We rent small camera drones to film crews for close flying indoors. They hit walls daily and go out again the same evening. We want a ducted FPV quadcopter on 2.5-inch propellers.

1. Volume: 2,000 a year. Cost to us: at most 240 euros each, without the battery.
2. Ready to fly, with battery but no action camera: under 250 g, the limit of its registration class.
3. To fit our cases: at most 185 x 185 mm in plan and 80 mm tall, antennas included.
4. Thrust: 2.5 N from each rotor. Our spare motors have M2 threads on a 9 or 12 mm circle.
5. It flies on our packs: 14.8 V, 650 mAh, 58 x 30 x 22 mm, 69 g, XT30 plug. Crews change them without tools. At least 5 minutes in a hover.
6. A 60 N blow on the rim must not bring a blade into contact.
7. It carries our digital video transmitter (32.5 x 30.5 x 14.5 mm, 28 g, four M1.6 threads on a 25.5 mm square) and its camera (20 mm wide, an M2 thread in each side). Analogue transmitters on a 20 mm square, M2, must fit too. The control link is 868/915 MHz.
8. Camera angle: set by hand, from level to at least 35 degrees up. The picture must not shake.
9. It also carries a 30 g action camera with the common two-finger M3 mount.
10. The outline is lit, so that people on a dark set see it. The pilot switches the light.
11. Our bench hand changes a propeller or a motor without taking the boards out.
12. The maker is a small frame shop in metal and plastics. It can't work carbon-fibre laminate, and it can't print rubbery plastics.

**Design reasoning**

**What 250 g and a wall ask for**

I budget 248 g for the craft. The battery takes 69 g, the motors 36 g and the transmitter 28 g, so little is left for structure. The loads are 2.5 N up at each motor, 60 N inward on the rim, and 30 g of action camera on the nose.

**Propellers under the plate**

With the propellers above the plate, the battery gets in their way. The rotors stand at 38.5 mm from each centre line and sweep 31.75 mm. The corner of a centred 30 x 58 mm pack lies only 25 mm from a rotor axis. It would have to sit on a tower or hang underneath. I turn the motors over instead: they hang under one plate, the blades turn below them, and the pack lies flat on top. It shades part of the inflow, so thrust has to be measured with the pack on.

The wheelbase of 109 mm puts neighbouring rotors 77.1 mm apart, which leaves 9.9 mm between throats 67.2 mm across. A wider stance would fit the case but adds arm length and mass. The guard comes to 159 mm square.

The heavy transmitter goes on a belly plate in the diamond between the rings. The lower 8 mm of its case stands below the guard, in the air that the rotors stir, because it and the camera draw about 12 W (14.8 V x 0.8 A), most of which becomes heat in it. On the deck it would take the battery's place.

**Plates that another shop cuts**

The maker can't work carbon laminate, so another shop mills the three plates from it. The maker could cut them from aluminium 7075-T6, but their 13.7 cm³ would then weigh 13.7 x (2.8 - 1.6) = 16 g more, and the craft would leave its class. At 2,000 a year milling needs no mould, and windows cost only cutting time. The main plate is 2.5 mm thick and its arms are 7.6 mm wide. Thrust bends one over about 31 mm: 2.5 x 31 / (7.6 x 2.5² / 6) = 10 MPa, which is nothing. Stiffness decides. A hover runs near 46,000 x √(0.61 / 2.5) = 22,700 rpm, or 380 Hz, and near 400 Hz with the action camera. I estimate a rear arm's resonance at 460 Hz, still to be tested. Laminate has about 55 GPa along its fibres against aluminium's 72, so the shop must lay the main plate's fibres along the arms, at 45 degrees to the centre lines. Diagonally it has less than 20 GPa, and an arm would ring below 460 x √(20 / 55) = 277 Hz. Even with the fibres right, arms only 5.7 mm wide would ring near 460 x √(5.7 / 7.6) = 398 Hz, right at the hover. A 2 mm plate has half the stiffness and would ring near 330 Hz, below the hover. Hard throttle still passes through 460 Hz, so the controller's gyro filter must be tuned to the measured resonance.

**A guard in one shot**

Four separate ducts would need joints between the rings, and a blow on one would load them. I mould one guard in polycarbonate, for its toughness. The price aim speaks against slides in so large a mould, so the light strip lies in a rebate that opens upward, and the mould simply parts. The rebate's floor, 2.4 mm thick, ties the rim to the throat and works as a flange against a blow.

The throat's narrowest radius is 33.6 mm, 1.85 mm outside the blade tips. I estimate that 60 N on a rear ring, the softest place, brings the throat in to 32.4 mm, while running blades stretch to 32.0 mm. That margin of 0.4 mm has to be tested. Play of 0.1 mm at the motor's, post's and guard's screws can take 0.3 mm of it, so a jig must centre the guard on the rotors.

Three turned aluminium posts, 11 mm long, hold the guard under the plate. A fourth would stand at the nose, where the plate is cut away for the camera. Two milled struts step down there from the plate's front braces. The posts have a wider foot, since a plain 3.5 mm end would press the screw's pull into too little plastic.

**Drive and current**

The motors are bought 1404 outrunners of 4500 rpm/V, driving the propellers directly. For 2.5 N through a 63.5 mm disc, the ideal power is 2.5^1.5 / √(2 x 1.225 x 0.00317) = 45 W. At about 70 % efficiency and 46,000 rpm that is 13 mN m, just the motor's lasting torque, with 21 mN m for speeding up. Two 1.5 x 4 x 2 mm ball bearings carry each shaft.

Full throttle draws about 28 A in all. The XT30 bears 15 A lasting and 30 A in bursts, so the controller's limiter holds the sum to 30 A. There is no main fuse, because a blown one drops the craft on someone.

**A camera that doesn't hear the rotors**

Two M2 screws through the cage's cheeks are both pivot and clamp. At 100 N each, friction 0.2 and 1.3 mm radius they hold 52 mN m. The 8.3 g camera, if its centre were 5 mm off the axis, would ask 20 mN m in a 50 g knock. The nylon creeps, so a test must show that 100 x 20 / 52 = 38 N stays in each screw. Lugs under the hood stop it at 0 and 40 degrees.

Screwing the cage to the plate would be simpler, but the picture would shake. It stands on a 1.2 mm carrier that hangs on four hollow silicone balls. I estimate 0.6 N/mm for each: with 14 g on them the mount rings at √(2400 / 0.0138) / 2π = 66 Hz, and near 37 Hz with the action camera, both far below 380 Hz. The action camera's three prongs stand between the front and rear dampers, so a camera that stands upright on them doesn't hang off one end.

The cage is sintered nylon. Its arch, prongs and stops would need a mould with several slides, which 2,000 a year and this price don't bear.

**Boards, leads and antennas**

The core board hangs on four posts under the plate and carries the XT30 socket, a capacitor and the light's 5 V supply, whose converter and fuse aren't in the model yet. The flight controller sits above it on grommets, turned 45 degrees so that each edge faces a motor. Phase wires run in slack bows under the arms. The transmitter's four leads come down the gap in the guard's bay and plug in from the side, below the guard.

Both antennas sit in a tail mount of moulded TPU, which bends when the antenna hits something. Tape keeps the antenna and light leads out of the propellers.

**Putting it together, and taking it apart at night**

Motors go under the plate first, then the camera mount, then the board stack as one unit. The phase wires are soldered from above, through two windows that the battery later covers. Tail mount, posts and antennas follow, then the guard with its strip and struts, then the belly with the transmitter, and last the propellers and battery.

Service runs the same way. The belly plate is a cross that leaves the discs open, so two screws from below free a propeller. With the battery and the front strap off, a motor then needs four screws from above and an iron through the window, and leaves through the throat. Two hook-and-loop straps hold the pack.

**Against the brief**

The model doesn't yet have three things that this list asks for before release: lighter battery straps, the piece of strip at the nose and the light's converter with its fuse.

- Mass: missed by about 1 g. The laminate plates come to 22 g, the machine screws to 7 g and all other pieces to 219 g, together 248 g. The screws are titanium, since steel ones would weigh 12.9 g and keep the craft over the limit. Leads and solder aren't in that sum. The twelve phase wires, 34 mm each at about 4 g a metre, weigh 1.6 g, and I estimate the other leads and the solder at 1.4 g, so the craft comes to 251 g. Before release the two straps, 4.9 g with their steel buckles, must become 10 mm wide ones without buckles: 3.8 x 10 / 15 = 2.5 g. With 0.2 g for the strip at the nose that makes 251 - 4.9 + 2.5 + 0.2 = 249 g, still close, so a complete craft has to confirm it on the scales. The light's converter and fuse must fit in what is left, about 1 g.
- Size: met, 166 x 159 mm and 71 mm tall. The video antenna reaches 7 mm behind the guard, so a crash tail first lands on it, and a wall test must show that it survives.
- Thrust: to be tested. Four rotors give 10 N against 2.7 N of loaded weight. The plate takes both motor patterns.
- Hover: to be tested. At about 5 A, 80 % of the pack lasts 0.52 x 60 / 5 = 6.2 minutes.
- Battery change without tools: met, by two straps and a plug.
- 60 N blow: to be tested. A harder one may let the blades rub. The blow must be repeated, since walls are hit daily.
- Transmitters: met, with both hole patterns in the belly plate. The camera fits between cheeks 20 mm apart. The control link has its receiver and dipole.
- Tilt: met, 0 to 40 degrees. Steady picture: to be tested.
- Action camera: mount met, with gaps of 3.2 mm for its 3 mm fingers.
- Lit outline: missed at the nose, where the strip stops on either side. Everywhere else to be tested, since the strip faces inward and shows outward only through the smoke-tinted wall or over the rim. The controller switches it. Before release a short piece of strip must close the gap at the nose; a place for it that walls don't strike has to be worked out.
- Propeller and motor change: met, with all boards left in place.
- Cost: not costed. Prices for all pieces but the battery must be added up against the 240 euros before release. The guard's mould without slides, the printed cage and the bought drive serve it. The laminate plates and titanium screws cost more than aluminium and steel ones.

design.py (build123d, millimetres) builds the pieces and their assembly, and ends with product, the parts list, where each made piece names the folder of its shop programs. Its other words: bodies: what moves as one, the first standing still; joins: how the copies of a body hold; joints: a tree, each at 0 in the pose drawn; holds_by: the pair that keeps a setting, or hand, or load; flexible: thin and springy; stops: copies that meet at the end of a range; cables: drawn only; order: each copy with the way it comes from, and how far; show: about six seconds of the product at work; in_place: wound, tied or threaded where it sits; yearly: how many are made in a year; spec: the ratings, loads, sizes and flows of such a product; drives: what moves each axis; tools: tool points with their payload; balances: it walks, flies, swims or balances. Part 1 of 2:

FILE: design.py
"""Starloop 25, a ducted 2.5-inch camera quadcopter. The nose points to -y, the craft's left side to +x."""
from math import asin, atan2, copysign, cos, degrees, dist, radians, sin, sqrt, tan

from build123d import *


# ---- Rotors
WHEELBASE = 109
M = WHEELBASE / 2 / sqrt(2)  # a motor's distance from each centre line
FRONT_TURN = 12.5  # the front motors' screws lie square to the braces
# name: x, y, sense seen from above (1 is anticlockwise), way of the leads, way of one blade
ROTORS = {
    "front left": (M, -M, -1, 135 - FRONT_TURN, -27),
    "front right": (-M, -M, 1, 45 + FRONT_TURN, 253),
    "rear left": (M, M, 1, 225, -66),
    "rear right": (-M, M, -1, 315, 215),
}

# ---- Screws
M2, M2_CLEAR, M2_PITCH = 2, 2.2, 0.4
M16, M16_CLEAR, M16_PITCH = 1.6, 1.8, 0.35
BUTTON_D, BUTTON_H, BUTTON_KEY = 3.5, 1.3, 1.3
CAP_D, CAP_H, CAP_KEY = 3.8, 2, 1.5
SUNK_D = 4.48  # ISO 10642 head
NUT_AF, NUT_H = 4, 1.6
M2_PILOT, PILOT_L = 1.6, 4.5  # for a screw that forms its own thread in nylon
INSERT_D, INSERT_L, INSERT_PITCH = 3.5, 4, 0.6  # brass insert M2 whose outer thread cuts its own way into the guard
INSERT_HOLE_D, INSERT_HOLE_L = INSERT_D - 0.4, INSERT_L + 1
CORE_DRAFT = 0.6  # of moulded screw holes

# ---- Heights, from the floor up
FOOT_D, FOOT_T, FOOT_IN = 9, 4, 6.5  # a foam pad beside each leg's screw, well proud of every head
BOTTOM_T = 1.2
LEG_H = 8  # the guard's legs hold the transmitter in the rotors' wash and well under the core board
GUARD_H = 7.2
POST_D, POST_H, BOARD_POST_H, POST_CHAMFER = 3.5, 11, 6.5, 0.2
POST_FOOT_D, POST_FOOT_H = 5.5, 0.8  # spreads the screw's pull over the guard's plastic
PLATE_T = 2.5
BOTTOM_TOP = FOOT_T + BOTTOM_T
GUARD_Z = BOTTOM_TOP + LEG_H
GUARD_TOP = GUARD_Z + GUARD_H
PLATE_Z = GUARD_TOP + POST_H
PLATE_TOP = PLATE_Z + PLATE_T

# ---- Where the frame is screwed together
SIDE_POST_X, END_LEG_Y = 34.7, 44
GUARD_POSTS = [(SIDE_POST_X, 0), (-SIDE_POST_X, 0), (0, END_LEG_Y)]
FRONT_LEG = (0, -END_LEG_Y)
LEGS = [*GUARD_POSTS, FRONT_LEG]
FEET = [(SIDE_POST_X - FOOT_IN, 0), (FOOT_IN - SIDE_POST_X, 0), (0, END_LEG_Y - FOOT_IN), (0, FOOT_IN - END_LEG_Y)]
STRUT_HEAD, STRUT_FOOT = (21.3, -54.5), (5.6, -63.6)
BOARD_POSTS = [(13.6, -24.4), (-13.6, -24.4), (10.5, 18), (-10.5, 18)]  # the rear pair
DAMPERS = [(16.5, -50.5), (-16.5, -50.5), (10.2, -37.3), (-10.2, -37.3)]  # the rear pair
CAGE_SCREWS = [(12.1, -53.6), (-12.1, -53.6), (4.7, -41.1), (-4.7, -41.1)]  # under the cheeks' fronts and behind the camera
TAIL_SCREWS = [(11, END_LEG_Y), (-11, END_LEG_Y)]  # countersunk
DECK_SCREWS = [*BOARD_POSTS[2:], GUARD_POSTS[2]]  # countersunk under the battery
PLATE_SCREWS = [*BOARD_POSTS[:2], STRUT_HEAD, (-STRUT_HEAD[0], STRUT_HEAD[1])]
STACK_PATTERN, ANALOGUE_PATTERN = 25.5, 20  # the usual squares of flight controllers and transmitters, set cornerwise
STACK_R = STACK_PATTERN / sqrt(2)
STACK_HOLES = [(STACK_R, 0), (0, STACK_R), (-STACK_R, 0), (0, -STACK_R)]

# ---- Battery and straps
BATTERY_W, BATTERY_L, BATTERY_H, BATTERY_FRONT = 30, 58, 22, -14  # 4S, 650 mAh
BATTERY_EDGE, BATTERY_END, CELLS = 3.5, 3, 4
END_CAP_W, END_CAP_H, END_CAP_T = 22, 16, 0.6
PAD_W, PAD_L, PAD_T, PAD_YS, PAD_CORNER = 26, 7, 2, (0, 38), 2  # two strips, between which air passes under the pack
BATTERY_Z = PLATE_TOP + PAD_T
BATTERY_TOP = BATTERY_Z + BATTERY_H
STRAP_W, STRAP_T, STRAP_YS, STRAP_FLAP_END = 15, 1.2, (3.5, 33), -12
STITCH, STITCH_PITCH, STITCH_IN = (2, 0.5, 0.3), 3, 1.3
SLOT_W, SLOT_L = 2.2, 17.4
SLOT_X = BATTERY_W / 2 + 1
BUCKLE_WIRE, BUCKLE_X, BUCKLE_Z, BUCKLE_SPAN, BUCKLE_L = 1.4, 17.2, PLATE_Z + 13, 5.6, 19
XT30_Y, XT30_W, XT30_T, XT30_PITCH, XT30_PIN, XT30_HOLE = -26.5, 10.2, 5.2, 5, 2, 1.8  # XT30 connector
XT30_H, XT30_DEPTH, XT30_WALL, XT30_GRIP, XT30_BOOT, XT30_TAIL = 10, 6, 0.6, 5.5, (3.6, 2.5), (1.6, 2.4)
CAPACITOR_AT, CAPACITOR_D, CAPACITOR_L, CAPACITOR_PITCH, CAPACITOR_LEAD = (8.6, -27.4), 6.3, 11, 2.5, 0.6  # stands beside the XT30, through the plate
CAPACITOR_HOLE, CAPACITOR_ROOM = 0.9, 0.4
BALANCE_L, BALANCE_W, BALANCE_T, BALANCE_PITCH = 7.5, 12.3, 4.1, 2.5  # JST XH, five poles
BALANCE_AT, BALANCE_LEAN = (12, -22.9, PLATE_Z + 10.3), 16

# ---- Main plate; corners of the left half as (x, y, radius), from the nose to the tail
PLATE_EDGE = [
    (3, -39.5, 2), (3, -44, 1), (12.6, -44, 1.1), (12.6, -62.8, 1.5), (48, -40.2, 2.5), (41.1, -29.5, 2.5),
    (34.9, -29.5, 3), (19.4, -14, 2), (40.7, 0, 3.3), (19.4, 14, 2), (34.9, 29.5, 3), (39, 29.5, 2.5),
    (48.2, 39.1, 2.5), (39.1, 48.2, 2.5), (31, 44.3, 6), (12, 47.8, 8),
]
FRONT_WINDOW = [(21.4, -50.9, 2.2), (33.6, -43.1, 1.6), (29.9, -37.6, 2), (30.1, -35.5, 2), (17.6, -23, 1.2), (13.9, -30.5, 6), (14.2, -42.5, 6)]
SIDE_WINDOW = [(21, -7.5, 1.2), (32.4, 0, 1.2), (21, 7.5, 1.2)]
REAR_WINDOW = [(14.9, 20.3, 1.2), (32.1, 37.5, 2.6), (26, 39, 4), (17.2, 36.2, 0.5), (17.2, 41.7, 1.1), (14.9, 41.7, 1.1)]
PLUG_WINDOW = (18, 9, 2.5, -26)  # width, length, corner, y
# width, length, corner, y; a straight iron reaches all twelve motor pads through the first two, and a plug the USB socket
DECK_WINDOWS = [(26.4, 10.4, 1.5, -9), (26.4, 10.4, 1.5, 9), (20, 12, 3, 28)]
LEAD_HOLE_AT, LEAD_HOLE_D = (5.5, 44.4), 4.4  # for the video antenna's leads and plugs
MOTOR_CIRCLES, SHAFT_WINDOW = (9, 12), (4, 4, 1.3)  # the two usual motor patterns

# ---- Bottom plate and camera carrier
BOTTOM_BAY_R, BOTTOM_END, BOTTOM_CORNER = 34, 3.3, 3
BOTTOM_VENT_D, BOTTOM_VENT_AT = 9, 9
CARRIER_T = BOTTOM_T
CARRIER_EDGE = [(1.6, -39.5, 1.1), (1.6, -44.2, 0.8), (10.1, -44.2, 1.1), (10.1, -55.9, 1.6), (13.5, -55.9, 3), (19.8, -52.2, 3), (19.8, -48, 3), (13.5, -42, 4), (13.5, -34, 3), (6, -34, 3), (4, -36, 2)]

# ---- Guard; sections as (radius from the motor's axis, height)
THROAT_R, RIM_R, WEB_R = 33.6, 41, 26
LEDGE_H, REBATE_R, WAIST_H = 2.4, 37.5, GUARD_H - 1.3  # the ledge is the rim's flange against a knock, and ties it to the inner arcs
THROAT_SECTION = [(THROAT_R, 0), (35.5, 0), (35.5, LEDGE_H), (33.8, LEDGE_H)]
RIM_FOOT_R, RIM_ROUND, LEDGE_R = 39.8, 1.2, 34.4
ARC_SECTION = [(34, 0), (35.8, 0), (39.3, WAIST_H), (38.6, GUARD_H), (36.6, GUARD_H), (36, GUARD_H - 0.6), (34, LEDGE_H)]
WEB_LEAN = 10  # of the ledge's edge in a web, and of the ring's ends that face it
WEB_REACH = RIM_R + WEB_R
WEB_ANGLE = degrees(asin(M / WEB_REACH))
WEB_AT = M + WEB_REACH * cos(radians(WEB_ANGLE))
ARC_GAP, NOSE_RUN, NOSE_LAP = 8, 19.5, 2  # degrees from where a web leaves its ring
NOSE_FILL_R, DECK_T, DECK_END = 33.5, 2, 17
NOSE_POCKET = (4.6, 8, 1.5, -59.6)  # width, length, corner, y
LEG_D, LEG_DRAFT = 6, 0.6
BAY_W, BAY_DRAFT = 34.6, 2  # room for the video transmitter, its leads and its cooling air
STRIP_W, STRIP_T, STRIP_RUN = 4, 1.4, 13
EMITTER_D, EMITTER_H, EMITTER_SUNK, EMITTER_PITCH = 2.8, 0.3, 0.1, 3  # the silicone coat swells over each emitter

# ---- Nose strut
STRUT_W, STRUT_HEAD_T, STRUT_FOOT_T, STRUT_LEAN = 5, 3, 1.5, 30
STRUT_KNEE_OVER, STRUT_KNEE_UNDER = 9.5, 8.3
STRUT_L = dist(STRUT_HEAD, STRUT_FOOT)
STRUT_WAY = degrees(atan2(STRUT_FOOT[1] - STRUT_HEAD[1], STRUT_FOOT[0] - STRUT_HEAD[0]))

# ---- Motor 1404, from its mounting face
BELL_D, MOTOR_H, SHAFT_D, STUD_H = 17.6, 11.4, 1.5, 4
BASE_T, BASE_ARM, BASE_R, TUBE_D, TUBE_H = 2.5, 3.8, 6.4, 5.4, 8.8
STATOR_D, STATOR_H, STATOR_Z, TEETH, TOOTH_W, TOOTH_GAP = 14, 4, 4.3, 9, 1.3, 1.2
COIL_R, COIL_OUT, COIL_W = (3.7, 6.3), 0.8, 2.5
AIR_GAP, MAGNETS, MAGNET_T, MAGNET_GAP = 0.15, 12, 1, 0.7
BELL_CAP, BELL_CHAMFER, SEAT_D, SEAT_H = (9.6, 10.8), 0.7, 8, 2.2
BEARING_D, BEARING_W, BEARING_ZS = 4, 2, (1.2, 6.8)
CLIP_D, CLIP_T, CLIP_GROOVE = 2.8, 0.3, 1.2
PROP_SCREWS = [(2.5, 0), (-2.5, 0)]  # T-mount, two M2 screws 5 apart

# ---- Propeller
PROP_D, PROP_PITCH, BLADES = 63.5, 38, 3
HUB_D, HUB_H, HUB_DRAFT = 9, 6, 1
BLADE_CAMBER, BLADE_TAIL = 0.05, 0.15  # a share of the chord; thickness of the trailing edge
# radius, angles of the trailing and the leading edge, height of the chord's middle, share of the full pitch, greatest thickness;
# the heights let the pull of spinning run straight down the blade
BLADE = [(4.2, -16, 48, 2.9, 0.4, 2), (8, -8, 40, 2.9, 0.75, 1.5), (12, -4, 37, 2.9, 0.95, 1.15), (16, 0, 34, 2.9, 1, 0.95),
         (20, 1, 26, 2.7, 1, 0.8), (24, 0, 18, 2.5, 1, 0.65), (28, -3, 12, 2.3, 1, 0.55), (PROP_D / 2, -6, 6, 2.1, 1, 0.45)]
PROP_Z = PLATE_Z - MOTOR_H - HUB_H

# ---- Camera, and its cage from the tilt axis
TILT_Y, TILT_Z, TILT, TILT_MOST = -53, PLATE_TOP + 3, 20, 40
CAMERA_W, CAMERA_L, CAMERA_H, CAMERA_EDGE, CAMERA_THREAD = 20, 12, 19.5, 2.5, 2.8
LENS_D, LENS_NECK, LENS_FRONT, LENS_RING, GLASS_D, GLASS_T = 14, 12.4, 14, 4, 10.5, 0.8
DAMPER_D, DAMPER_H, DAMPER_WALL, DAMPER_SHOULDER = 6, 4.5, 0.5, 4.2
DAMPER_NECK, DAMPER_FLANGE, DAMPER_LIP, DAMPER_TIP, DAMPER_BORE = 3.5, 5, 1, 3, 2.2
CARRIER_TOP = PLATE_Z - DAMPER_H
CAGE_FLOOR = CARRIER_TOP - TILT_Z
CHEEK_T = 1.8
HOOD_Y, HOOD_TOP = (-6.3, 8.3), 19
CHEEK = [(HOOD_Y[1], CAGE_FLOOR), (-2.6, CAGE_FLOOR), (-3.4, -4.5), (-7, -2.3), (-15, 8), (-10.4, 16), (-7, 15), (HOOD_Y[1], 6.5)]
HOOD = [(CAMERA_W / 2, 0), (11.2, 0), (11.2, 11.4), (7.7, 13.8), (7.1, HOOD_TOP)]
HOOD_ROOM = [(CAMERA_W / 2, 0), (CAMERA_W / 2, 10.2), (8.2, 11.9)]
MODULE_POCKET, MODULE_TOP = 12.4, 16.8  # for a 12 mm positioning module
HOOD_RECESS, HOOD_SLOT = (10.4, 11.4, 0.9), (7.5, 3.6)
EAR_ROOT, EAR_TIP = [(5.8, HOOD_TOP), (7.1, HOOD_TOP), (11.6, 11), (10, 10.2)], [(10, 16), (11.6, 16), (11.6, 8), (10, 8)]
EAR_Y = (-5.3, -10.4)
PUPIL, VIEW = LENS_FRONT - 2, (63, 46)  # the camera sees so many degrees to each side, and up and down
# a sole under each cheek runs back into a foot, and a wall across the corner ties the two
CAGE_FOOT, CAGE_FOOT_H, CAGE_BOSS_R = [(1.6, 6.5), (10, 6.5), (10, -0.6), (13, -0.6), (13, 10.5), (7.8, 12.2), (6.2, 15), (1.6, 15)], 3.7, 2
CAGE_WALL = [(4, CAGE_FLOOR), (CAMERA_W / 2, CAGE_FLOOR), (CAMERA_W / 2, -2.5), (7, -2.5), (4, CAGE_FLOOR + CAGE_FOOT_H)]
PRONG_T, PRONG_GAP, PRONG_R, PRONG_HOLE, MATE_R = 2.7, 3.2, 4, 3.2, 5  # three-prong mount for a stripped action camera: M3, fingers 3 thick and R5
PRONG_AT = (HOOD_Y[1] + MATE_R + 0.5, 13.9)
STOP_TOP, STOP_FACE, LENS_ROOM = 12, 3.5, 0.4  # the tilt stop

# ---- Antennas and tail mount
AERIAL_FOOT, AERIAL_LEAN = (47.5, PLATE_Z + 9), 35
AERIAL_STEM_D, AERIAL_STEM_L, AERIAL_NECK, AERIAL_CAP_D, AERIAL_CAP_L = 3.3, 24.8, (5.4, 4), 16.2, 17.8
AERIAL_DIMPLE, AERIAL_DIMPLE_AT = (6, 2.6, 0.3), (4.5, 35)  # length, width, depth; from the top, degrees round
DIPOLE_AT, DIPOLE_TIP = (51.8, PLATE_Z - 3), (75.5, 1.8, 5)
DIPOLE_HUB_D, DIPOLE_HUB_L, DIPOLE_TAPER, DIPOLE_WIRE, DIPOLE_CAP_D, DIPOLE_CAP_L = 4, 16, 5, 1.7, 3.4, 12
TAIL_W, TAIL_FLANGE_T, TAIL_FRONT, TAIL_DRAFT = 28, 3.5, 41, 0.6  # the tail mount
TAIL_MAST, TAIL_MAST_W = [(49, -0.5), (54, -0.5), (54, 12), (49, 9)], 5.4  # y, height over the plate's underside
TAIL_WALL, TAIL_GRIP, CLIP_MOUTH = 1.6, 0.3, 2.8  # socket and clip are so much smaller than what they hold
SOCKET_L, SOCKET_FLOOR = 9.5, 1
PLUG_WAY, LEAD_GROOVE = (2.8, 2), 1.2  # the antenna's two U.FL plugs pass down the socket, one after the other
SLEEVE_D, SLEEVE_BORE, SLEEVE_L = 4.5, 3.5, 7  # lines the leads' hole through flange and plate, and passes their plugs

# ---- Tapes that keep slack leads out of the propellers
TAPE_W, TAPE_T = 5, 0.2
LIGHT_LEAD_D, LIGHT_TAPE_L, LIGHT_TAPE_AT, LIGHT_TAPE_TURN = 0.7, 7, (-0.6, -52.5), -20  # on the guard's nose
AERIAL_LEAD_D, AERIAL_TAPE_L, AERIAL_TAPE_AT = 1.1, 8, (1.8, 32)  # under the core board's tail

# ---- Electronics
CORE_T = 1.2
CORE_TOP = PLATE_Z - BOARD_POST_H
CORE_Z = CORE_TOP - CORE_T
CORE_HALF = [(10.5, -31.5, 2), (18, -25, 3), (14, -19.5, 2), (14, -12, 3), (22, -4, 2), (22, 4, 2), (13.8, 12.2, 3), (13.8, 22, 3), (5.9, 22, 1), (5.9, 39.8, 1.5)]
POWER_PADS, POWER_HOLE = [(7.2, -21), (-7.2, -21)], 2.3  # plus, minus
SWITCH_PADS, SWITCH_HOLE = [(-16.6, 7.6), (-15.2, 9)], 0.7  # signal, ground
LIGHT_SOCKET, LIGHT_SOCKET_SIZE, LIGHT_MOUTH = (-7.7, -28.1), (4, 4.3, 2.9), 2.6  # JST SH, two poles, under the board's front edge
SH_PITCH, SH_T, SH_L, SH_DEPTH, SH_KEY = 1, 1.8, 4.5, 3, 0.4  # JST SH plugs; a rib on one side keys them
LIGHT_POLES, VIDEO_POLES = 2, 6
PLUG_GRIP = 0.04  # a socket is so much narrower than its plug
UFL_D, UFL_H, UFL_WALL, UFL_TAIL = 2, 1.2, 0.3, 3  # U.FL coaxial plug and socket
CAMERA_PLUG, CAMERA_TONGUE = (4.5, 6, 1.8), (2.4, 4.4, 1)  # micro-coaxial plug with one keyed corner
CONTROLLER_W, CONTROLLER_T, CONTROLLER_CORNER, CONTROLLER_HOLE = 32.5, 1.2, 3.5, 3
GROMMET_D, GROMMET_UNDER, GROMMET_OVER = 4.6, 1.6, 1.2
CONTROLLER_Z = CORE_TOP + GROMMET_UNDER
CONTROLLER_TOP = CONTROLLER_Z + CONTROLLER_T
PHASE_PITCH, PHASE_PAD_AT, PHASE_ASIDE, PHASE_PAD = 2.2, 15, 2, (2.2, 1.5, 0.2)
# processor, gyro, display chip, barometer, coil: x, y, side, height
CHIPS = [(0, 1, 7, 0.9), (8.5, -1, 3, 0.9), (-8.5, 1, 4, 0.9), (6, 6, 2, 0.8), (0, 10.5, 4, 1.8)]
SWITCHER, USB_SOCKET, VIDEO_SOCKET = (3, 3, 0.9), (9, 3.3, 5.8), (4, 8, 2.9)
USB_Y, VIDEO_SOCKET_AT, SUPPLY_PAD, SUPPLY_PAD_AT = -9, 5.3, (2.6, 2.6, 0.2), (5.2, -15.8)
VIDEO_W, VIDEO_L, VIDEO_H, VIDEO_CORNER, VIDEO_THREAD = 32.5, 30.5, 14.5, 3.5, 3.5
# the transmitter's sockets lie below the guard, where a finger reaches them: the way that the side looks, place along it, height
RIBBON_PORT, CAMERA_PORT, AERIAL_PORTS = (225, -VIDEO_SOCKET_AT, 2.5), (225, 7, 4), [(45, 7.5, 3), (45, 3, 3)]
RECEIVER_W, RECEIVER_L, RECEIVER_H, RECEIVER_AT = 11, 16, 2.8, (0, 31.6)
RECEIVER_BOARD_T, RECEIVER_BARE, RECEIVER_PORT = 0.8, 4, (-3.8, 6)

UP = (Align.CENTER, Align.CENTER, Align.MIN)
DOWN = (Align.CENTER, Align.CENTER, Align.MAX)


def mirrored(corners):
    return [(-x, *rest) for x, *rest in reversed(corners)]


def both_sides(corners):
    return [*corners, *mirrored(corners)]


def outline(corners):
    """A face through corners (x, y) or (x, y, radius)."""
    with BuildSketch() as sketch:
        with BuildLine():
            if len(corners[0]) == 3:
                FilletPolyline([c[:2] for c in corners], radius=[c[2] for c in corners], close=True)
            else:
                Polyline(corners, close=True)
        make_face()
    return sketch.face()


def polar(r, angle, centre=(0, 0)):
    return centre[0] + r * cos(radians(angle)), centre[1] + r * sin(radians(angle))


def turned(section, centre=(0, 0), start=0, sweep=360):
    """A section of (radius, height), revolved about an upright axis."""
    face = outline(section) if isinstance(section, list) else section
    plane = Plane((*centre, 0), x_dir=(*polar(1, start), 0), z_dir=(*polar(1, start - 90), 0))
    return Solid.revolve(plane * face, sweep, Axis((*centre, 0), (0, 0, 1)))


def cored_hole(at, d, narrow, wide):
    """A moulded hole, d across at the height of its narrow end and drafted toward the other."""
    depth = abs(wide - narrow)
    return Solid.make_cone(d / 2, d / 2 + depth * tan(radians(CORE_DRAFT)), depth, Plane((*at, narrow), z_dir=(0, 0, wide - narrow)))


# ---------------------------------------------------------------- plates

def make_main_plate():
    with BuildPart() as plate:
        with BuildSketch():
            add(outline(both_sides(PLATE_EDGE)))
            for window in (FRONT_WINDOW, SIDE_WINDOW, REAR_WINDOW):
                add([outline(window), outline(mirrored(window))], mode=Mode.SUBTRACT)
            with Locations((SLOT_X, STRAP_YS[0]), (-SLOT_X, STRAP_YS[0])):
                SlotOverall(SLOT_L, SLOT_W, rotation=90, mode=Mode.SUBTRACT)
            for *size, y in (PLUG_WINDOW, *DECK_WINDOWS):
                with Locations((0, y)):
                    RectangleRounded(*size, mode=Mode.SUBTRACT)
            with Locations(CAPACITOR_AT):
                Circle(CAPACITOR_D / 2 + CAPACITOR_ROOM, mode=Mode.SUBTRACT)
            for x, y, _, leads, _ in ROTORS.values():
                with Locations((x, y)):
                    RectangleRounded(*SHAFT_WINDOW, rotation=leads, mode=Mode.SUBTRACT)
                    with PolarLocations(sum(MOTOR_CIRCLES) / 4, 4, leads + 45):
                        SlotCenterToCenter((MOTOR_CIRCLES[1] - MOTOR_CIRCLES[0]) / 2, M2_CLEAR, mode=Mode.SUBTRACT)
        extrude(amount=PLATE_T)
        with Locations(*GUARD_POSTS[:2], *PLATE_SCREWS):
            Hole(M2_CLEAR / 2)
        with Locations([(*at, PLATE_T) for at in (*DECK_SCREWS, *TAIL_SCREWS)]):
            CounterSinkHole(M2_CLEAR / 2, SUNK_D / 2, counter_sink_angle=90)
        with Locations(DAMPERS):
            Hole(DAMPER_NECK / 2)
        with Locations(LEAD_HOLE_AT):
            Hole(LEAD_HOLE_D / 2)
    return plate.part


def make_bottom_plate():
    with BuildPart() as plate:
        with BuildSketch() as cross:
            Rectangle(2 * (SIDE_POST_X + BOTTOM_END), 2 * (END_LEG_Y + BOTTOM_END))
            with GridLocations(2 * M, 2 * M, 2, 2):
                Circle(BOTTOM_BAY_R, mode=Mode.SUBTRACT)
            fillet(cross.vertices(), BOTTOM_CORNER)
        extrude(amount=BOTTOM_T)
        with Locations(LEGS):
            Hole(M2_CLEAR / 2)
        with Locations(STACK_HOLES):
            Hole(M16_CLEAR / 2)
        with PolarLocations(ANALOGUE_PATTERN / sqrt(2), 4):
            Hole(M2_CLEAR / 2)
        with PolarLocations(BOTTOM_VENT_AT, 4, 45):
            Hole(BOTTOM_VENT_D / 2)
    return plate.part


def make_camera_carrier():
    with BuildPart() as carrier:
        with BuildSketch():
            add(outline(both_sides([(x, y - TILT_Y, r) for x, y, r in CARRIER_EDGE])))
        extrude(amount=CARRIER_T)
        with Locations((0, -TILT_Y)):
            with Locations(DAMPERS):
                Hole(DAMPER_NECK / 2)
            with Locations(CAGE_SCREWS):
                Hole(M2_CLEAR / 2)
    return carrier.part


# ---------------------------------------------------------------- guard

RINGS = {way: polar(WHEELBASE / 2, way) for way in (45, 135, 225, 315)}
OPEN_WEBS, NOSE_WEB = (0, 90, 180), 270


def outer_run(way):
    """Start and sweep of the part of a ring that lies on the guard's outline."""
    return way - 45 - WEB_ANGLE, 90 + 2 * WEB_ANGLE


def nose_runs(sweep):
    """Ring, start and sweep of the front rings' run on toward the nose."""
    return [(RINGS[225], NOSE_WEB + WEB_ANGLE, sweep), (RINGS[315], NOSE_WEB - WEB_ANGLE - sweep, sweep)]


def along_web(section, way):
    """A ring's section, carried on round the hollow between two rings."""
    face = outline(section) if isinstance(section, list) else section
    return turned(face.mirror(Plane.YZ.offset(WEB_REACH / 2)), polar(WEB_AT, way), way + 180 - WEB_ANGLE, 2 * WEB_ANGLE)


def rim_section(inside):
    """The rim's leaning outer face and round crown, closed by the points inside."""
    crown = (RIM_R - RIM_ROUND, GUARD_H)
    with BuildSketch() as sketch:
        with BuildLine():
            Polyline(crown, *inside, (RIM_FOOT_R, 0), (RIM_R, WAIST_H))
            TangentArc(crown, (RIM_R, WAIST_H), tangent=(1, 0))
        make_face()
    return sketch.face()


def ledge_edge(z):
    return LEDGE_R - z * tan(radians(WEB_LEAN))


REBATE = [(REBATE_R + 0.5, GUARD_H), (REBATE_R + 0.1, GUARD_H - 0.5), (REBATE_R, LEDGE_H)]
WEB_ROOM = [(ledge_edge(LEDGE_H), LEDGE_H), (RIM_R, LEDGE_H), (RIM_R, GUARD_H + 1), (ledge_edge(GUARD_H + 1), GUARD_H + 1)]


def make_guard():
    rim = rim_section([*REBATE, (ledge_edge(LEDGE_H), LEDGE_H), (LEDGE_R, 0)])
    nose_wall = [*REBATE, (LEDGE_R, LEDGE_H), (LEDGE_R, 0), (REBATE_R + 1.1, 0), (REBATE_R + 1.1, GUARD_H)]
    nose_fill = rim_section([(NOSE_FILL_R - 0.4, GUARD_H), (NOSE_FILL_R, 0)])
    deck = [(DECK_END, GUARD_H - DECK_T), (LEDGE_R, GUARD_H - DECK_T), (LEDGE_R, GUARD_H), (DECK_END, GUARD_H)]
    leg_foot = LEG_D / 2 - (LEG_H + WAIST_H) * tan(radians(LEG_DRAFT))
    leg = [(0, -LEG_H), (leg_foot, -LEG_H), (LEG_D / 2, WAIST_H), (LEG_D / 2 - 0.1, GUARD_H), (0, GUARD_H)]
    with BuildPart() as nose:
        add([along_web(nose_fill, NOSE_WEB), along_web(deck, NOSE_WEB)])
        with Locations(RINGS[225], RINGS[315]):
            Cylinder(REBATE_R + 0.7, GUARD_H, align=UP, mode=Mode.SUBTRACT)
        with BuildSketch():
            with Locations((0, NOSE_POCKET[3])):
                RectangleRounded(*NOSE_POCKET[:3])
        extrude(amount=GUARD_H - DECK_T, taper=BAY_DRAFT, mode=Mode.SUBTRACT)
    nose_part = nose.part
    with BuildPart() as guard:
        # flared inner arcs, cut back where the light strip passes
        for way, centre in RINGS.items():
            start, sweep = outer_run(way)
            gaps = [NOSE_RUN - NOSE_LAP if way == front else ARC_GAP for front in (225, 315)]
            add(turned(ARC_SECTION, centre, start + sweep + gaps[0], 360 - sweep - sum(gaps)))
        add([along_web(WEB_ROOM, way) for way in OPEN_WEBS], mode=Mode.SUBTRACT)
        with BuildSketch(Plane.XY.offset(GUARD_H)):
            RectangleRounded(BAY_W, BAY_W, VIDEO_CORNER, rotation=45)
        extrude(amount=-GUARD_H, taper=-BAY_DRAFT, mode=Mode.SUBTRACT)
        # throats, and the rim with its ledge for the strip
        add([turned(THROAT_SECTION, centre, way + 180) for way, centre in RINGS.items()])
        add([turned(rim, centre, *outer_run(way)) for way, centre in RINGS.items()])
        add([along_web(rim, way) for way in OPEN_WEBS])
        add([turned(nose_wall, *run) for run in nose_runs(NOSE_RUN)])
        add(nose_part)
        add([turned(leg, at) for at in LEGS])
        add([cored_hole(at, M2_CLEAR, GUARD_H, -LEG_H) for at in LEGS], mode=Mode.SUBTRACT)
        with Locations([(*at, GUARD_H) for at in (FRONT_LEG, *both_sides([STRUT_FOOT]))]):
            Cylinder(INSERT_HOLE_D / 2, INSERT_HOLE_L, align=DOWN, mode=Mode.SUBTRACT)
    return guard.part


def make_light_strip():
    face = REBATE_R - STRIP_T
    band = [(face, 0), (REBATE_R, 0), (REBATE_R, STRIP_W), (face, STRIP_W)]
    rings = [(centre, *outer_run(way)) for way, centre in RINGS.items()] + nose_runs(STRIP_RUN)
    runs = [(face, -1, *run) for run in rings] + [(WEB_REACH - face, 1, polar(WEB_AT, way), way + 180 - WEB_ANGLE, 2 * WEB_ANGLE) for way in OPEN_WEBS]
    with BuildPart() as dome:
        with BuildSketch(Plane.XZ):
            with BuildLine():
                Polyline((0, EMITTER_H), (0, 0), (EMITTER_D / 2, 0))
                TangentArc((0, EMITTER_H), (EMITTER_D / 2, 0), tangent=(1, 0))
            make_face()
        revolve()
    emitter = dome.part
    with BuildPart() as strip:
        add([turned(band, *run) for run in rings] + [along_web(band, way) for way in OPEN_WEBS])
        for r, facing, centre, start, sweep in runs:
            count = round(r * radians(sweep) / EMITTER_PITCH)
            with Locations((*centre, STRIP_W / 2)):
                with PolarLocations(r - facing * EMITTER_SUNK, count, start + sweep / count / 2, sweep):
                    add(emitter, rotation=(0, 90 * facing, 0))
    return strip.part


# ---------------------------------------------------------------- struts and posts

def make_nose_strut():
    run = tan(radians(STRUT_LEAN))
    under, tip = POST_H - STRUT_HEAD_T, STRUT_L + STRUT_W
    side = [(-STRUT_W, under), (STRUT_KNEE_UNDER, under), (STRUT_KNEE_UNDER + under * run, 0), (tip, 0), (tip, STRUT_FOOT_T),
            (STRUT_KNEE_OVER + (POST_H - STRUT_FOOT_T) * run, STRUT_FOOT_T), (STRUT_KNEE_OVER, POST_H), (-STRUT_W, POST_H)]
    with BuildPart() as strut:
        with BuildSketch():
            with Locations((STRUT_L / 2, 0)):
                SlotCenterToCenter(STRUT_L, STRUT_W)
        extrude(amount=POST_H)
        extrude(Plane.XZ * outline(side), STRUT_W, both=True, mode=Mode.INTERSECT)
        Hole(M2 / 2, 2 * POST_H)
        with Locations((STRUT_L, 0)):
            Hole(M2_CLEAR / 2, POST_H)
    return strut.part


def post(height):
    """A round spacer, tapped M2 right through."""
    with BuildPart() as spacer:
        Cylinder(POST_D / 2, height, align=UP)
        chamfer(spacer.edges().filter_by(GeomType.CIRCLE), POST_CHAMFER)
        Hole(M2 / 2)
    return spacer.part


def make_guard_post():
    shank = post(POST_H)
    with BuildPart() as spacer:
        Cylinder(POST_FOOT_D / 2, POST_FOOT_H, align=UP)
        chamfer(spacer.edges().sort_by(Axis.Z)[0], POST_CHAMFER)
        add(shank)
        Hole(M2 / 2)
    return spacer.part


def make_board_post():
    return post(BOARD_POST_H)


# ---------------------------------------------------------------- propellers

def blade_chord(r, trailing, leading, z, share):
    """The ends of a blade's chord; the pitch eases off toward the hub."""
    return [Vector(*polar(r, a), z + share * PROP_PITCH * (a - (trailing + leading) / 2) / 360) for a in (trailing, leading)]


def blade_section(*row):
    """A cambered aerofoil with the NACA four-digit thickness: a round nose and a thin tail."""
    *chord, thickness = row
    tail, nose = blade_chord(*chord)
    along = tail - nose
    up = along.cross(Vector(0, 0, 1)).cross(along).normalized()

    def skin(u):
        x = u * u
        half = 5 * (thickness - 0.3 * BLADE_TAIL) * (0.2969 * abs(u) - 0.126 * x - 0.3516 * x**2 + 0.2843 * x**3 - 0.1036 * x**4) + x * BLADE_TAIL / 2
        return nose + along * x + up * (4 * BLADE_CAMBER * along.length * x * (1 - x) + copysign(half, u))

    steps = [k / 6 for k in range(-6, 7)]
    return Wire([Edge.make_spline([skin(u) for u in steps], parameters=steps), Edge.make_line(skin(1), skin(-1))])


def make_propeller_ccw():
    blade = Solid.make_loft([blade_section(*row) for row in BLADE])
    with BuildPart() as propeller:
        with BuildSketch():
            Circle(HUB_D / 2)
        extrude(amount=HUB_H, taper=HUB_DRAFT)
        with PolarLocations(0, BLADES):
            add(blade)
        Hole(SHAFT_D / 2)
        with Locations(PROP_SCREWS):
            Hole(M2_CLEAR / 2)
    return propeller.part


def make_propeller_cw():
    other_hand = make_propeller_ccw()
    with BuildPart() as propeller:
        add(other_hand)
        mirror(about=Plane.XZ, mode=Mode.REPLACE)
    return propeller.part


# ---------------------------------------------------------------- camera mount

def across(y):
    """The upright plane across the craft at y; sketch x is x, sketch y is z."""
    return Plane.XZ.offset(-y)


def field_of_view(tilt):
    """What the camera sees at a tilt, from within its glass to beyond the cheeks' tips."""
    planes = [(Plane.XZ.rotated((-tilt, 0, 0)).offset(PUPIL + reach), reach) for reach in (1, LENS_D)]
    return loft([plane * Rectangle(*(2 * reach * tan(radians(angle)) for angle in VIEW)) for plane, reach in planes])


def make_camera_cage():
    hood_l, hood_y = HOOD_Y[1] - HOOD_Y[0], sum(HOOD_Y) / 2
    ridge = (CAMERA_H / 2 * tan(radians(TILT_MOST / 2)), CAMERA_H / 2)
    stop = [ridge, (HOOD_Y[1], ridge[1]), (HOOD_Y[1], STOP_TOP), polar(STOP_FACE, 180 - TILT_MOST, ridge)]
    screws, view = [(x, y - TILT_Y, CAGE_FLOOR) for x, y in CAGE_SCREWS], field_of_view(TILT_MOST)
    with BuildPart() as cage:
        extrude(across(HOOD_Y[1]) * outline(both_sides(HOOD)), hood_l, dir=(0, -1, 0))
        # cheek, flared ear and foot of the left side
        extrude(Plane.YZ.offset(CAMERA_W / 2) * outline(CHEEK), CHEEK_T, dir=(1, 0, 0))
        loft([across(EAR_Y[0]) * outline(EAR_ROOT), across(EAR_Y[1]) * outline(EAR_TIP)], ruled=True)
        extrude(Plane.XY.offset(CAGE_FLOOR) * outline(CAGE_FOOT), CAGE_FOOT_H, dir=(0, 0, 1))
        extrude(across(HOOD_Y[1]) * outline(CAGE_WALL), HOOD_Y[1] - CAGE_FOOT[0][1], dir=(0, -1, 0))
        with Locations(screws[0]):
            Cylinder(CAGE_BOSS_R, CAGE_FOOT_H, align=UP)
        split(bisect_by=Plane.YZ)
        mirror(about=Plane.YZ)
        # three prongs behind the hood
        for k in (-1, 0, 1):
            with BuildSketch(Plane.YZ.offset(k * (PRONG_T + PRONG_GAP))):
                with Locations(PRONG_AT):
                    Circle(PRONG_R)
                    Rectangle(PRONG_AT[0] - HOOD_Y[1] + 1, 2 * PRONG_R, align=(Align.MAX, Align.CENTER))
                    Circle(PRONG_HOLE / 2, mode=Mode.SUBTRACT)
            extrude(amount=PRONG_T / 2, both=True)
        # room for the camera; the hood's front is arched over the lens's whole swing, and the ears are bevelled out of its view
        extrude(across(HOOD_Y[1]) * outline(both_sides(HOOD_ROOM)), hood_l, dir=(0, -1, 0), mode=Mode.SUBTRACT)
        Cylinder(LENS_D / 2 + LENS_ROOM, 2 * LENS_FRONT, rotation=(90 - TILT_MOST, 0, 0), align=UP, mode=Mode.SUBTRACT)
        add(view, mode=Mode.SUBTRACT)
        # a lug on each side of the module's pocket, whose two faces meet the camera's top at the ends of the tilt
        extrude(Plane.YZ * outline(stop), CAMERA_W / 2, both=True)
        with Locations((0, hood_y, MODULE_TOP)):
            Box(MODULE_POCKET, MODULE_POCKET, MODULE_TOP, align=DOWN, mode=Mode.SUBTRACT)
        with BuildSketch(Plane.XY.offset(HOOD_TOP)):
            with Locations((0, hood_y)):
                RectangleRounded(*HOOD_RECESS[:2], 1)
        extrude(amount=-HOOD_RECESS[2], mode=Mode.SUBTRACT)
        with BuildSketch(Plane.XY.offset(HOOD_TOP)):
            with Locations((0, hood_y)):
                RectangleRounded(HOOD_SLOT[1], HOOD_SLOT[0], 1.4)
        extrude(amount=MODULE_TOP - HOOD_TOP, mode=Mode.SUBTRACT)
        Cylinder(M2_CLEAR / 2, 2 * CAMERA_W, rotation=(0, 90, 0), mode=Mode.SUBTRACT)
        with Locations(screws):
            Cylinder(M2_PILOT / 2, PILOT_L, align=UP, mode=Mode.SUBTRACT)
    return cage.part


def make_damper():
    """A thin hollow ball that stands on the carrier; the tapered lip at each end folds through its plate's hole."""
    bore, neck, lip, tip, shoulder = (d / 2 for d in (DAMPER_BORE, DAMPER_NECK, DAMPER_FLANGE, DAMPER_TIP, DAMPER_SHOULDER))
    low, high = -CARRIER_T, DAMPER_H + PLATE_T
    with BuildPart() as damper:
        with BuildSketch(Plane.XZ):
            with BuildLine():
                Polyline((shoulder, 0), (neck, 0), (neck, low), (lip, low), (tip, low - DAMPER_LIP), (bore, low - DAMPER_LIP), (bore, 0))
                ThreePointArc((bore, 0), (DAMPER_D / 2 - DAMPER_WALL, DAMPER_H / 2), (bore, DAMPER_H))
                Polyline((bore, DAMPER_H), (bore, high + DAMPER_LIP), (tip, high + DAMPER_LIP), (lip, high), (neck, high), (neck, DAMPER_H), (shoulder, DAMPER_H))
                ThreePointArc((shoulder, DAMPER_H), (DAMPER_D / 2, DAMPER_H / 2), (shoulder, 0))
            make_face()
        revolve()
    return damper.part


def make_camera():
    """The lens looks along -y; the origin is on the tilt axis."""
    with BuildPart() as camera:
        Box(CAMERA_W, CAMERA_L, CAMERA_H)
        fillet(camera.edges().filter_by(Axis.Y), CAMERA_EDGE)
        chamfer(camera.faces().filter_by(Axis.Y).edges(), 0.5)
        with BuildSketch(Plane.XZ):
            Circle(LENS_NECK / 2)
        extrude(amount=LENS_FRONT)
        with BuildSketch(Plane.XZ.offset(LENS_FRONT)):
            Circle(LENS_D / 2)
        extrude(amount=-LENS_RING)
        chamfer(camera.faces().sort_by(Axis.Y)[0].edges(), 0.6)
        with BuildSketch(Plane.XZ.offset(LENS_FRONT)):
            Circle(GLASS_D / 2)
        extrude(amount=-2 * GLASS_T, mode=Mode.SUBTRACT)
        with Locations(Plane.YZ.offset(CAMERA_W / 2), Plane.ZY.offset(CAMERA_W / 2)):
            Hole(M2 / 2, CAMERA_THREAD)
    return camera.part


def make_camera_glass():
    back = 2 * GLASS_T - LENS_FRONT
    with BuildPart() as glass:
        with BuildSketch():
            with BuildLine():
                Polyline((0, -LENS_FRONT), (0, back), (GLASS_D / 2, back), (GLASS_D / 2, back - GLASS_T))
                TangentArc((0, -LENS_FRONT), (GLASS_D / 2, back - GLASS_T), tangent=(1, 0))
            make_face()
        revolve(axis=Axis.Y)
    return glass.part


# ---------------------------------------------------------------- tail

AERIAL = Pos(0, *AERIAL_FOOT) * Rot(AERIAL_LEAN - 90, 0, 0)
TAIL = Pos(0, END_LEG_Y, PLATE_Z)
TAIL_SOCKET = TAIL.inverse() * AERIAL
TAIL_HOLES = [((x, y - END_LEG_Y), d) for (x, y), d in ((GUARD_POSTS[2], POST_D + 0.3), (LEAD_HOLE_AT, LEAD_HOLE_D), *((at, M2_CLEAR) for at in TAIL_SCREWS))]


def plug_way():
    """The clear section of the socket and its floor: room for an antenna plug, and a groove for the lead of the plug that went before."""
    with BuildSketch() as way:
        RectangleRounded(*PLUG_WAY, 0.2)
        with Locations((0, PLUG_WAY[1] / 2)):
            SlotOverall(2 * LEAD_GROOVE, LEAD_GROOVE, rotation=90)
    return Pos(0, 0, -SOCKET_FLOOR) * way.face()


def make_tail_mount():
    """A flange under the plate, a clip for the dipole, and a springy mast whose closed socket grips the video antenna. The origin is where the rear post meets the plate."""
    hub, way = (DIPOLE_AT[0] - END_LEG_Y, DIPOLE_AT[1] - PLATE_Z), TAIL_SOCKET * plug_way()
    with BuildPart() as mount:
        with BuildSketch(Plane.YZ):
            with Locations((hub[0], 0)):
                Rectangle(DIPOLE_AT[0] - TAIL_FRONT, TAIL_FLANGE_T, align=(Align.MAX, Align.MAX))
            with Locations(hub):
                Circle(DIPOLE_HUB_D / 2 + TAIL_WALL)
                Circle((DIPOLE_HUB_D - TAIL_GRIP) / 2, mode=Mode.SUBTRACT)
                Rectangle(CLIP_MOUTH, DIPOLE_HUB_D, align=(Align.CENTER, Align.MAX), mode=Mode.SUBTRACT)
        extrude(amount=TAIL_W / 2, taper=TAIL_DRAFT)
        with BuildSketch(Plane.YZ):
            add(outline([(y - END_LEG_Y, z) for y, z in TAIL_MAST]))
        extrude(amount=TAIL_MAST_W / 2, taper=TAIL_DRAFT)
        mirror(about=Plane.YZ)
        with Locations(TAIL_SOCKET * Pos(0, 0, -SOCKET_FLOOR)):
            Cylinder(AERIAL_STEM_D / 2 + TAIL_WALL, SOCKET_FLOOR + SOCKET_L, align=UP)
        extrude(way, SOCKET_FLOOR + SOCKET_L, mode=Mode.SUBTRACT)
        with Locations(TAIL_SOCKET):
            Cylinder((AERIAL_STEM_D - TAIL_GRIP) / 2, SOCKET_L, align=UP, mode=Mode.SUBTRACT)
        for at, d in TAIL_HOLES:
            with Locations(at):
                Cylinder(d / 2, TAIL_FLANGE_T, align=DOWN, mode=Mode.SUBTRACT)
    return mount.part


def make_lead_sleeve():
    with BuildPart() as sleeve:
        Cylinder(SLEEVE_D / 2, SLEEVE_L, align=UP)
        Hole(SLEEVE_BORE / 2)
    return sleeve.part


def lead_tape(length, d):
    """Stuck down on both sides of a pair of leads that run along y."""
    under = [(length / 2, 0), (1.4 * d, 0), (0.8 * d, d)]
    over = [(length / 2, TAPE_T), *((x + TAPE_T / 2, z + TAPE_T) for x, z in under[1:])]
    with BuildPart() as tape:
        with BuildSketch(Plane.XZ):
            Polygon(*both_sides(over), *reversed(both_sides(under)), align=None)
        extrude(amount=TAPE_W / 2, both=True)
    return tape.part


def make_light_lead_tape():
    return lead_tape(LIGHT_TAPE_L, LIGHT_LEAD_D)


def make_antenna_lead_tape():
    return lead_tape(AERIAL_TAPE_L, AERIAL_LEAD_D)


def make_video_antenna():
    stem, neck, cap, top = AERIAL_STEM_D / 2, AERIAL_NECK[0] / 2, AERIAL_CAP_D / 2, AERIAL_STEM_L + AERIAL_CAP_L
    with BuildPart() as antenna:
        with BuildSketch(Plane.XZ):
            Polygon((0, 0), (stem, 0), (stem, AERIAL_STEM_L - AERIAL_NECK[1] - 1), (neck, AERIAL_STEM_L - AERIAL_NECK[1]), (neck + 0.3, AERIAL_STEM_L - 2),
                    (cap - 0.8, AERIAL_STEM_L - 0.6), (cap - 0.8, AERIAL_STEM_L), (cap, AERIAL_STEM_L), (cap, top), (0, top), align=None)
        revolve()
        fillet(antenna.edges().group_by(Axis.Z)[-1], 1)
        with BuildSketch(Plane.YZ.rotated((0, 0, -AERIAL_DIMPLE_AT[1])).offset(cap)):
            with Locations((0, top - AERIAL_DIMPLE_AT[0])):
                SlotOverall(*AERIAL_DIMPLE[:2], rotation=90)
        extrude(amount=-AERIAL_DIMPLE[2], mode=Mode.SUBTRACT)
    return antenna.part


def make_control_antenna():
    """A dipole: a sleeved hub along x, and two swept wires with end caps."""
    root = Vector(DIPOLE_HUB_L + DIPOLE_TAPER, 0, 0)
    arm, r = Vector(DIPOLE_TIP) - root, DIPOLE_CAP_D / 2
    with BuildSketch() as cap:
        with BuildLine():
            Polyline((0, 0), (0, -DIPOLE_CAP_L), (DIPOLE_WIRE / 2 + 0.2, -DIPOLE_CAP_L), (r, 2 * r - DIPOLE_CAP_L), (r, -r))
            TangentArc((r, -r), (0, 0), tangent=(0, 1))
        make_face()
    end_cap = cap.face()
    with BuildPart() as dipole:
        with BuildSketch():
            Polygon((0, 0), (root.X + 0.5, 0), (root.X + 0.5, DIPOLE_WIRE / 2 + 0.2), (DIPOLE_HUB_L, DIPOLE_HUB_D / 2), (0, DIPOLE_HUB_D / 2), align=None)
        revolve(axis=Axis.X)
        with Locations(Plane(root, z_dir=arm)):
            Cylinder(DIPOLE_WIRE / 2, arm.length - DIPOLE_CAP_L / 2, align=UP)
            add(turned(end_cap).moved(Pos(0, 0, arm.length)))
        mirror(about=Plane.YZ)
    return dipole.part


# ---------------------------------------------------------------- motor

def make_motor_base():
    """Four arms with M2 threads on a 9 mm circle, a saddle for the leads, and the bearing tube."""
    with BuildPart() as base:
        with BuildSketch():
            with PolarLocations(0, 2, angular_range=180):
                SlotOverall(2 * BASE_R, BASE_ARM)
            Circle(TUBE_D / 2 + 1)
            with PolarLocations(BASE_R / 2, 1, 45):
                RectangleRounded(BASE_R + 1, BASE_ARM - 0.6, 0.5)
        extrude(amount=BASE_T)
        Cylinder(TUBE_D / 2, TUBE_H, align=UP)
        Hole(BEARING_D / 2 - 0.5)
        with Locations((0, 0, BEARING_ZS[0] + BEARING_W)):
            Cylinder(BEARING_D / 2, TUBE_H, align=DOWN, mode=Mode.SUBTRACT)
        with Locations((0, 0, BEARING_ZS[1])):
            Cylinder(BEARING_D / 2, TUBE_H, align=UP, mode=Mode.SUBTRACT)
        with PolarLocations(MOTOR_CIRCLES[0] / 2, 4):
            Hole(M2 / 2)
    return base.part


def make_motor_stator():
    with BuildPart() as stator:
        with BuildSketch(Plane.XY.offset(STATOR_Z)):
            Circle(STATOR_D / 2)
            Circle(COIL_R[1] + 0.2, mode=Mode.SUBTRACT)
            with PolarLocations(STATOR_D / 2, TEETH, 180 / TEETH):
                Rectangle(2, TOOTH_GAP, mode=Mode.SUBTRACT)
            with PolarLocations(0, TEETH):
                Rectangle(STATOR_D / 2 - 0.2, TOOTH_W, align=(Align.MIN, Align.CENTER))
            Circle(COIL_R[0] - 0.1)
            Circle(TUBE_D / 2, mode=Mode.SUBTRACT)
        extrude(amount=STATOR_H)
    return stator.part


def make_motor_windings():
    with BuildPart() as coil:
        with BuildSketch(Plane.YZ.offset(COIL_R[0])):
            with Locations((0, STATOR_Z + STATOR_H / 2)):
                RectangleRounded(COIL_W, STATOR_H + 2 * COIL_OUT, COIL_OUT)
                Rectangle(TOOTH_W, STATOR_H, mode=Mode.SUBTRACT)
        extrude(amount=COIL_R[1] - COIL_R[0])
    one_coil = coil.part
    with BuildPart() as windings:
        with PolarLocations(0, TEETH):
            add(one_coil)
        with BuildSketch(Plane.XY.offset(STATOR_Z - COIL_OUT - 0.2)):  # the wires from coil to coil
            Circle(COIL_R[0] + 0.7)
            Circle(COIL_R[0] - 0.3, mode=Mode.SUBTRACT)
        extrude(amount=0.6)
    return windings.part


def make_motor_bearing():
    """Shielded ball bearing 1.5 x 4 x 2."""
    with BuildPart() as bearing:
        Cylinder(BEARING_D / 2, BEARING_W, align=UP)
        with BuildSketch(Plane.XY, Plane.XY.offset(BEARING_W)):
            Circle(BEARING_D / 2 - 0.3)
            Circle(SHAFT_D / 2 + 0.3, mode=Mode.SUBTRACT)
        extrude(amount=0.15, both=True, mode=Mode.SUBTRACT)
        Hole(SHAFT_D / 2 + 0.015)
    return bearing.part

def make_motor_bell():
    ring, rim = STATOR_D / 2 + AIR_GAP + MAGNET_T, BELL_D / 2
    section = [(ring, STATOR_Z), (rim, STATOR_Z), (rim, BELL_CAP[1] - BELL_CHAMFER), (rim - BELL_CHAMFER, BELL_CAP[1]), (SEAT_D / 2, BELL_CAP[1]),
               (SEAT_D / 2, MOTOR_H), (SHAFT_D / 2, MOTOR_H), (SHAFT_D / 2, TUBE_H + 0.05), (SHAFT_D / 2 + 0.3, TUBE_H + 0.05),
               (SHAFT_D / 2 + 0.3, MOTOR_H - SEAT_H), (SEAT_D / 2 - 0.4, MOTOR_H - SEAT_H), (SEAT_D / 2, BELL_CAP[0]), (ring, BELL_CAP[0])]
    with BuildPart() as bell:
        add(turned(section))
        with BuildSketch(Plane.XY.offset(BELL_CAP[0])):  # air windows between six spokes
            with PolarLocations((SEAT_D / 2 + ring) / 2 - 0.1, 6, 30):
                RectangleRounded(2.8, 3.8, 1)
        extrude(amount=SEAT_H, mode=Mode.SUBTRACT)
        with Locations([(*at, MOTOR_H) for at in PROP_SCREWS]):
            Hole(M2 / 2, SEAT_H)
    return bell.part


def make_motor_magnets():
    """Twelve arc magnets on their film of adhesive."""
    inner = STATOR_D / 2 + AIR_GAP
    with BuildPart() as magnets:
        with BuildSketch(Plane.XY.offset(STATOR_Z + 0.1)):
            Circle(inner + MAGNET_T)
            Circle(inner, mode=Mode.SUBTRACT)
            with PolarLocations(inner, MAGNETS):
                Rectangle(2 * (MAGNET_T - 0.15), MAGNET_GAP, mode=Mode.SUBTRACT)
        extrude(amount=STATOR_H)
    return magnets.part


def make_motor_shaft():
    with BuildPart() as shaft:
        with Locations((0, 0, 0.2)):
            Cylinder(SHAFT_D / 2, MOTOR_H + STUD_H - 0.2, align=UP)
        chamfer(shaft.edges().filter_by(GeomType.CIRCLE), 0.15)
        with BuildSketch(Plane.XY.offset(BEARING_ZS[0] - CLIP_T - 0.05)):
            Circle(SHAFT_D)
            Circle(CLIP_GROOVE / 2, mode=Mode.SUBTRACT)
        extrude(amount=CLIP_T, mode=Mode.SUBTRACT)
    return shaft.part


def make_motor_clip():
    with BuildPart() as clip:
        with BuildSketch(Plane.XY.offset(BEARING_ZS[0] - CLIP_T - 0.05)):
            Circle(CLIP_D / 2)
            Circle(CLIP_GROOVE / 2, mode=Mode.SUBTRACT)
            Rectangle(CLIP_D, CLIP_GROOVE - 0.3, align=(Align.MIN, Align.CENTER), mode=Mode.SUBTRACT)
        extrude(amount=CLIP_T)
    return clip.part


# ---------------------------------------------------------------- electronics

CORE_EDGE = both_sides(CORE_HALF)
XT30_PINS = [(XT30_PITCH / 2, 0), (-XT30_PITCH / 2, 0)]  # plus, minus
CAPACITOR_LEADS = [(0, CAPACITOR_PITCH / 2), (0, -CAPACITOR_PITCH / 2)]


def port(reach, way, along, z):
    """A socket's mouth in an upright side: z points out of it, and y up."""
    return Rot(0, 0, way) * Pos(reach, along, z) * Plane.YZ.location


def phase_pads(x, y):
    """The middle of the three pads for the motor at x, y: on the edge that faces it, a little toward the centre line."""
    return Rot(0, 0, degrees(atan2(y, x))) * Pos(PHASE_PAD_AT, copysign(PHASE_ASIDE, x * y))


CONTROLLER_MOUTH = port(CONTROLLER_W / 2, *RIBBON_PORT[:2], CONTROLLER_T + VIDEO_SOCKET[2] / 2)
RIBBON_MOUTH, CAMERA_MOUTH, *AERIAL_MOUTHS = (port(VIDEO_L / 2, *where) for where in (RIBBON_PORT, CAMERA_PORT, *AERIAL_PORTS))
LIGHT_SOCKET_MOUTH = port(LIGHT_MOUTH, 270, 0, -LIGHT_SOCKET_SIZE[2] / 2)
RECEIVER_MOUTH = Pos(*RECEIVER_PORT, RECEIVER_BOARD_T)


def make_core_board():
    with BuildPart() as board:
        with BuildSketch():
            add(outline(CORE_EDGE))
        extrude(amount=CORE_T)
        with Locations(*BOARD_POSTS, *STACK_HOLES):
            Hole(M2_CLEAR / 2)
        with Locations(POWER_PADS):
            Hole(POWER_HOLE / 2)
        with Locations([(x, XT30_Y) for x, _ in XT30_PINS]):
            Hole(XT30_HOLE / 2)
        with Locations(CAPACITOR_AT):
            with Locations(CAPACITOR_LEADS):
                Hole(CAPACITOR_HOLE / 2)
        with Locations(SWITCH_PADS):
            Hole(SWITCH_HOLE / 2)
    return board.part


def xt30_outline(less):
    """Square at the plus end, bevelled at the minus end."""
    w, t = XT30_W / 2 - less, XT30_T / 2 - less
    return outline([(w, -t), (w, t), (t / 2 - w, t), (-w, t / 2), (-w, -t / 2), (t / 2 - w, -t)])


def make_battery_socket():
    with BuildPart() as socket:
        extrude(xt30_outline(0), XT30_H, dir=(0, 0, 1))
        extrude(Plane.XY.offset(XT30_H) * xt30_outline(XT30_WALL), XT30_DEPTH, dir=(0, 0, -1), mode=Mode.SUBTRACT)
        with Locations(XT30_PINS):
            Cylinder(XT30_PIN / 2, XT30_H - 1, align=UP)
            Cylinder(XT30_TAIL[0] / 2, XT30_TAIL[1], align=DOWN)
    return socket.part


def make_battery_plug():
    """The origin is on the socket's rim."""
    with BuildPart() as plug:
        extrude(xt30_outline(0), XT30_GRIP, dir=(0, 0, 1))
        extrude(xt30_outline(XT30_WALL + 0.05), XT30_DEPTH - 0.2, dir=(0, 0, -1))
        with Locations(XT30_PINS):
            Cylinder(XT30_BOOT[0] / 2, XT30_GRIP + XT30_BOOT[1], align=UP)
            Cylinder(XT30_PIN / 2, XT30_DEPTH, align=DOWN, mode=Mode.SUBTRACT)
    return plug.part


def make_balance_plug():
    """The leads enter at -x."""
    with BuildPart() as plug:
        Box(BALANCE_L, BALANCE_W, BALANCE_T)
        chamfer(plug.edges().group_by(Axis.X)[-1], 0.4)
        with Locations((0, 0, BALANCE_T / 2)):
            with GridLocations(0, BALANCE_W - 2.4, 1, 2):  # key ribs
                Box(BALANCE_L - 1, 0.9, 0.7, align=UP)
            with GridLocations(0, BALANCE_PITCH, 1, CELLS + 1):  # windows of the contacts' barbs
                Box(2, 0.8, 0.6, align=DOWN, mode=Mode.SUBTRACT)
        with Locations((BALANCE_L / 2, 0, 0)):
            with GridLocations(0, BALANCE_PITCH, 1, CELLS + 1):
                Box(BALANCE_L, 1, 1, mode=Mode.SUBTRACT)
    return plug.part


def sh_plug(poles, less=0):
    """The origin is in the socket's mouth; the leads leave along z."""
    with BuildPart() as plug:
        with BuildSketch(Plane.XY.offset(-SH_DEPTH)):
            Rectangle((poles + 1) * SH_PITCH - less, SH_T)
            with Locations((0, SH_T / 2)):
                Rectangle(SH_PITCH, SH_KEY)
        extrude(amount=SH_L)
        with Locations((0, 0, SH_L - SH_DEPTH)):  # the collar that a fingernail pulls
            Box((poles + 2) * SH_PITCH, SH_T + 2 * SH_KEY, 0.8, align=DOWN)
    return plug.part


def make_light_socket():
    """It hangs under the board; the origin is its footprint's."""
    room = LIGHT_SOCKET_MOUTH * sh_plug(LIGHT_POLES, PLUG_GRIP)
    with BuildPart() as socket:
        with Locations((0, -LIGHT_MOUTH)):
            Box(*LIGHT_SOCKET_SIZE, align=(Align.CENTER, Align.MIN, Align.MAX))
        add(room, mode=Mode.SUBTRACT)
    return socket.part


def make_antenna_plug():
    """It snaps over its socket along z; the lead leaves along y."""
    with BuildPart() as plug:
        Cylinder(UFL_D / 2 + UFL_WALL, UFL_H + 2 * UFL_WALL, align=UP)
        with Locations((0, 0, UFL_H / 2 + UFL_WALL)):
            Box(UFL_H + UFL_WALL, UFL_TAIL, UFL_H + UFL_WALL, align=(Align.CENTER, Align.MIN, Align.CENTER))
        Cylinder((UFL_D - PLUG_GRIP) / 2, UFL_H, align=UP, mode=Mode.SUBTRACT)
    return plug.part


def make_camera_plug(less=0):
    """Its tongue goes into the socket along -z; the lead leaves along y."""
    with BuildPart() as plug:
        Box(CAMERA_TONGUE[0] - less, *CAMERA_TONGUE[1:], align=DOWN)
        chamfer(plug.edges().filter_by(Axis.Z)[0], 0.6)
        with BuildSketch():
            RectangleRounded(*CAMERA_PLUG[:2], 0.6)
        extrude(amount=CAMERA_PLUG[2])
    return plug.part


def make_capacitor():
    """It stands on the board."""
    with BuildPart() as capacitor:
        Cylinder(CAPACITOR_D / 2, CAPACITOR_L, align=UP)
        fillet(capacitor.edges().filter_by(GeomType.CIRCLE), 0.4)
        with Locations(CAPACITOR_LEADS):
            Cylinder(CAPACITOR_LEAD / 2, CORE_T + 0.6, align=DOWN)
    return capacitor.part
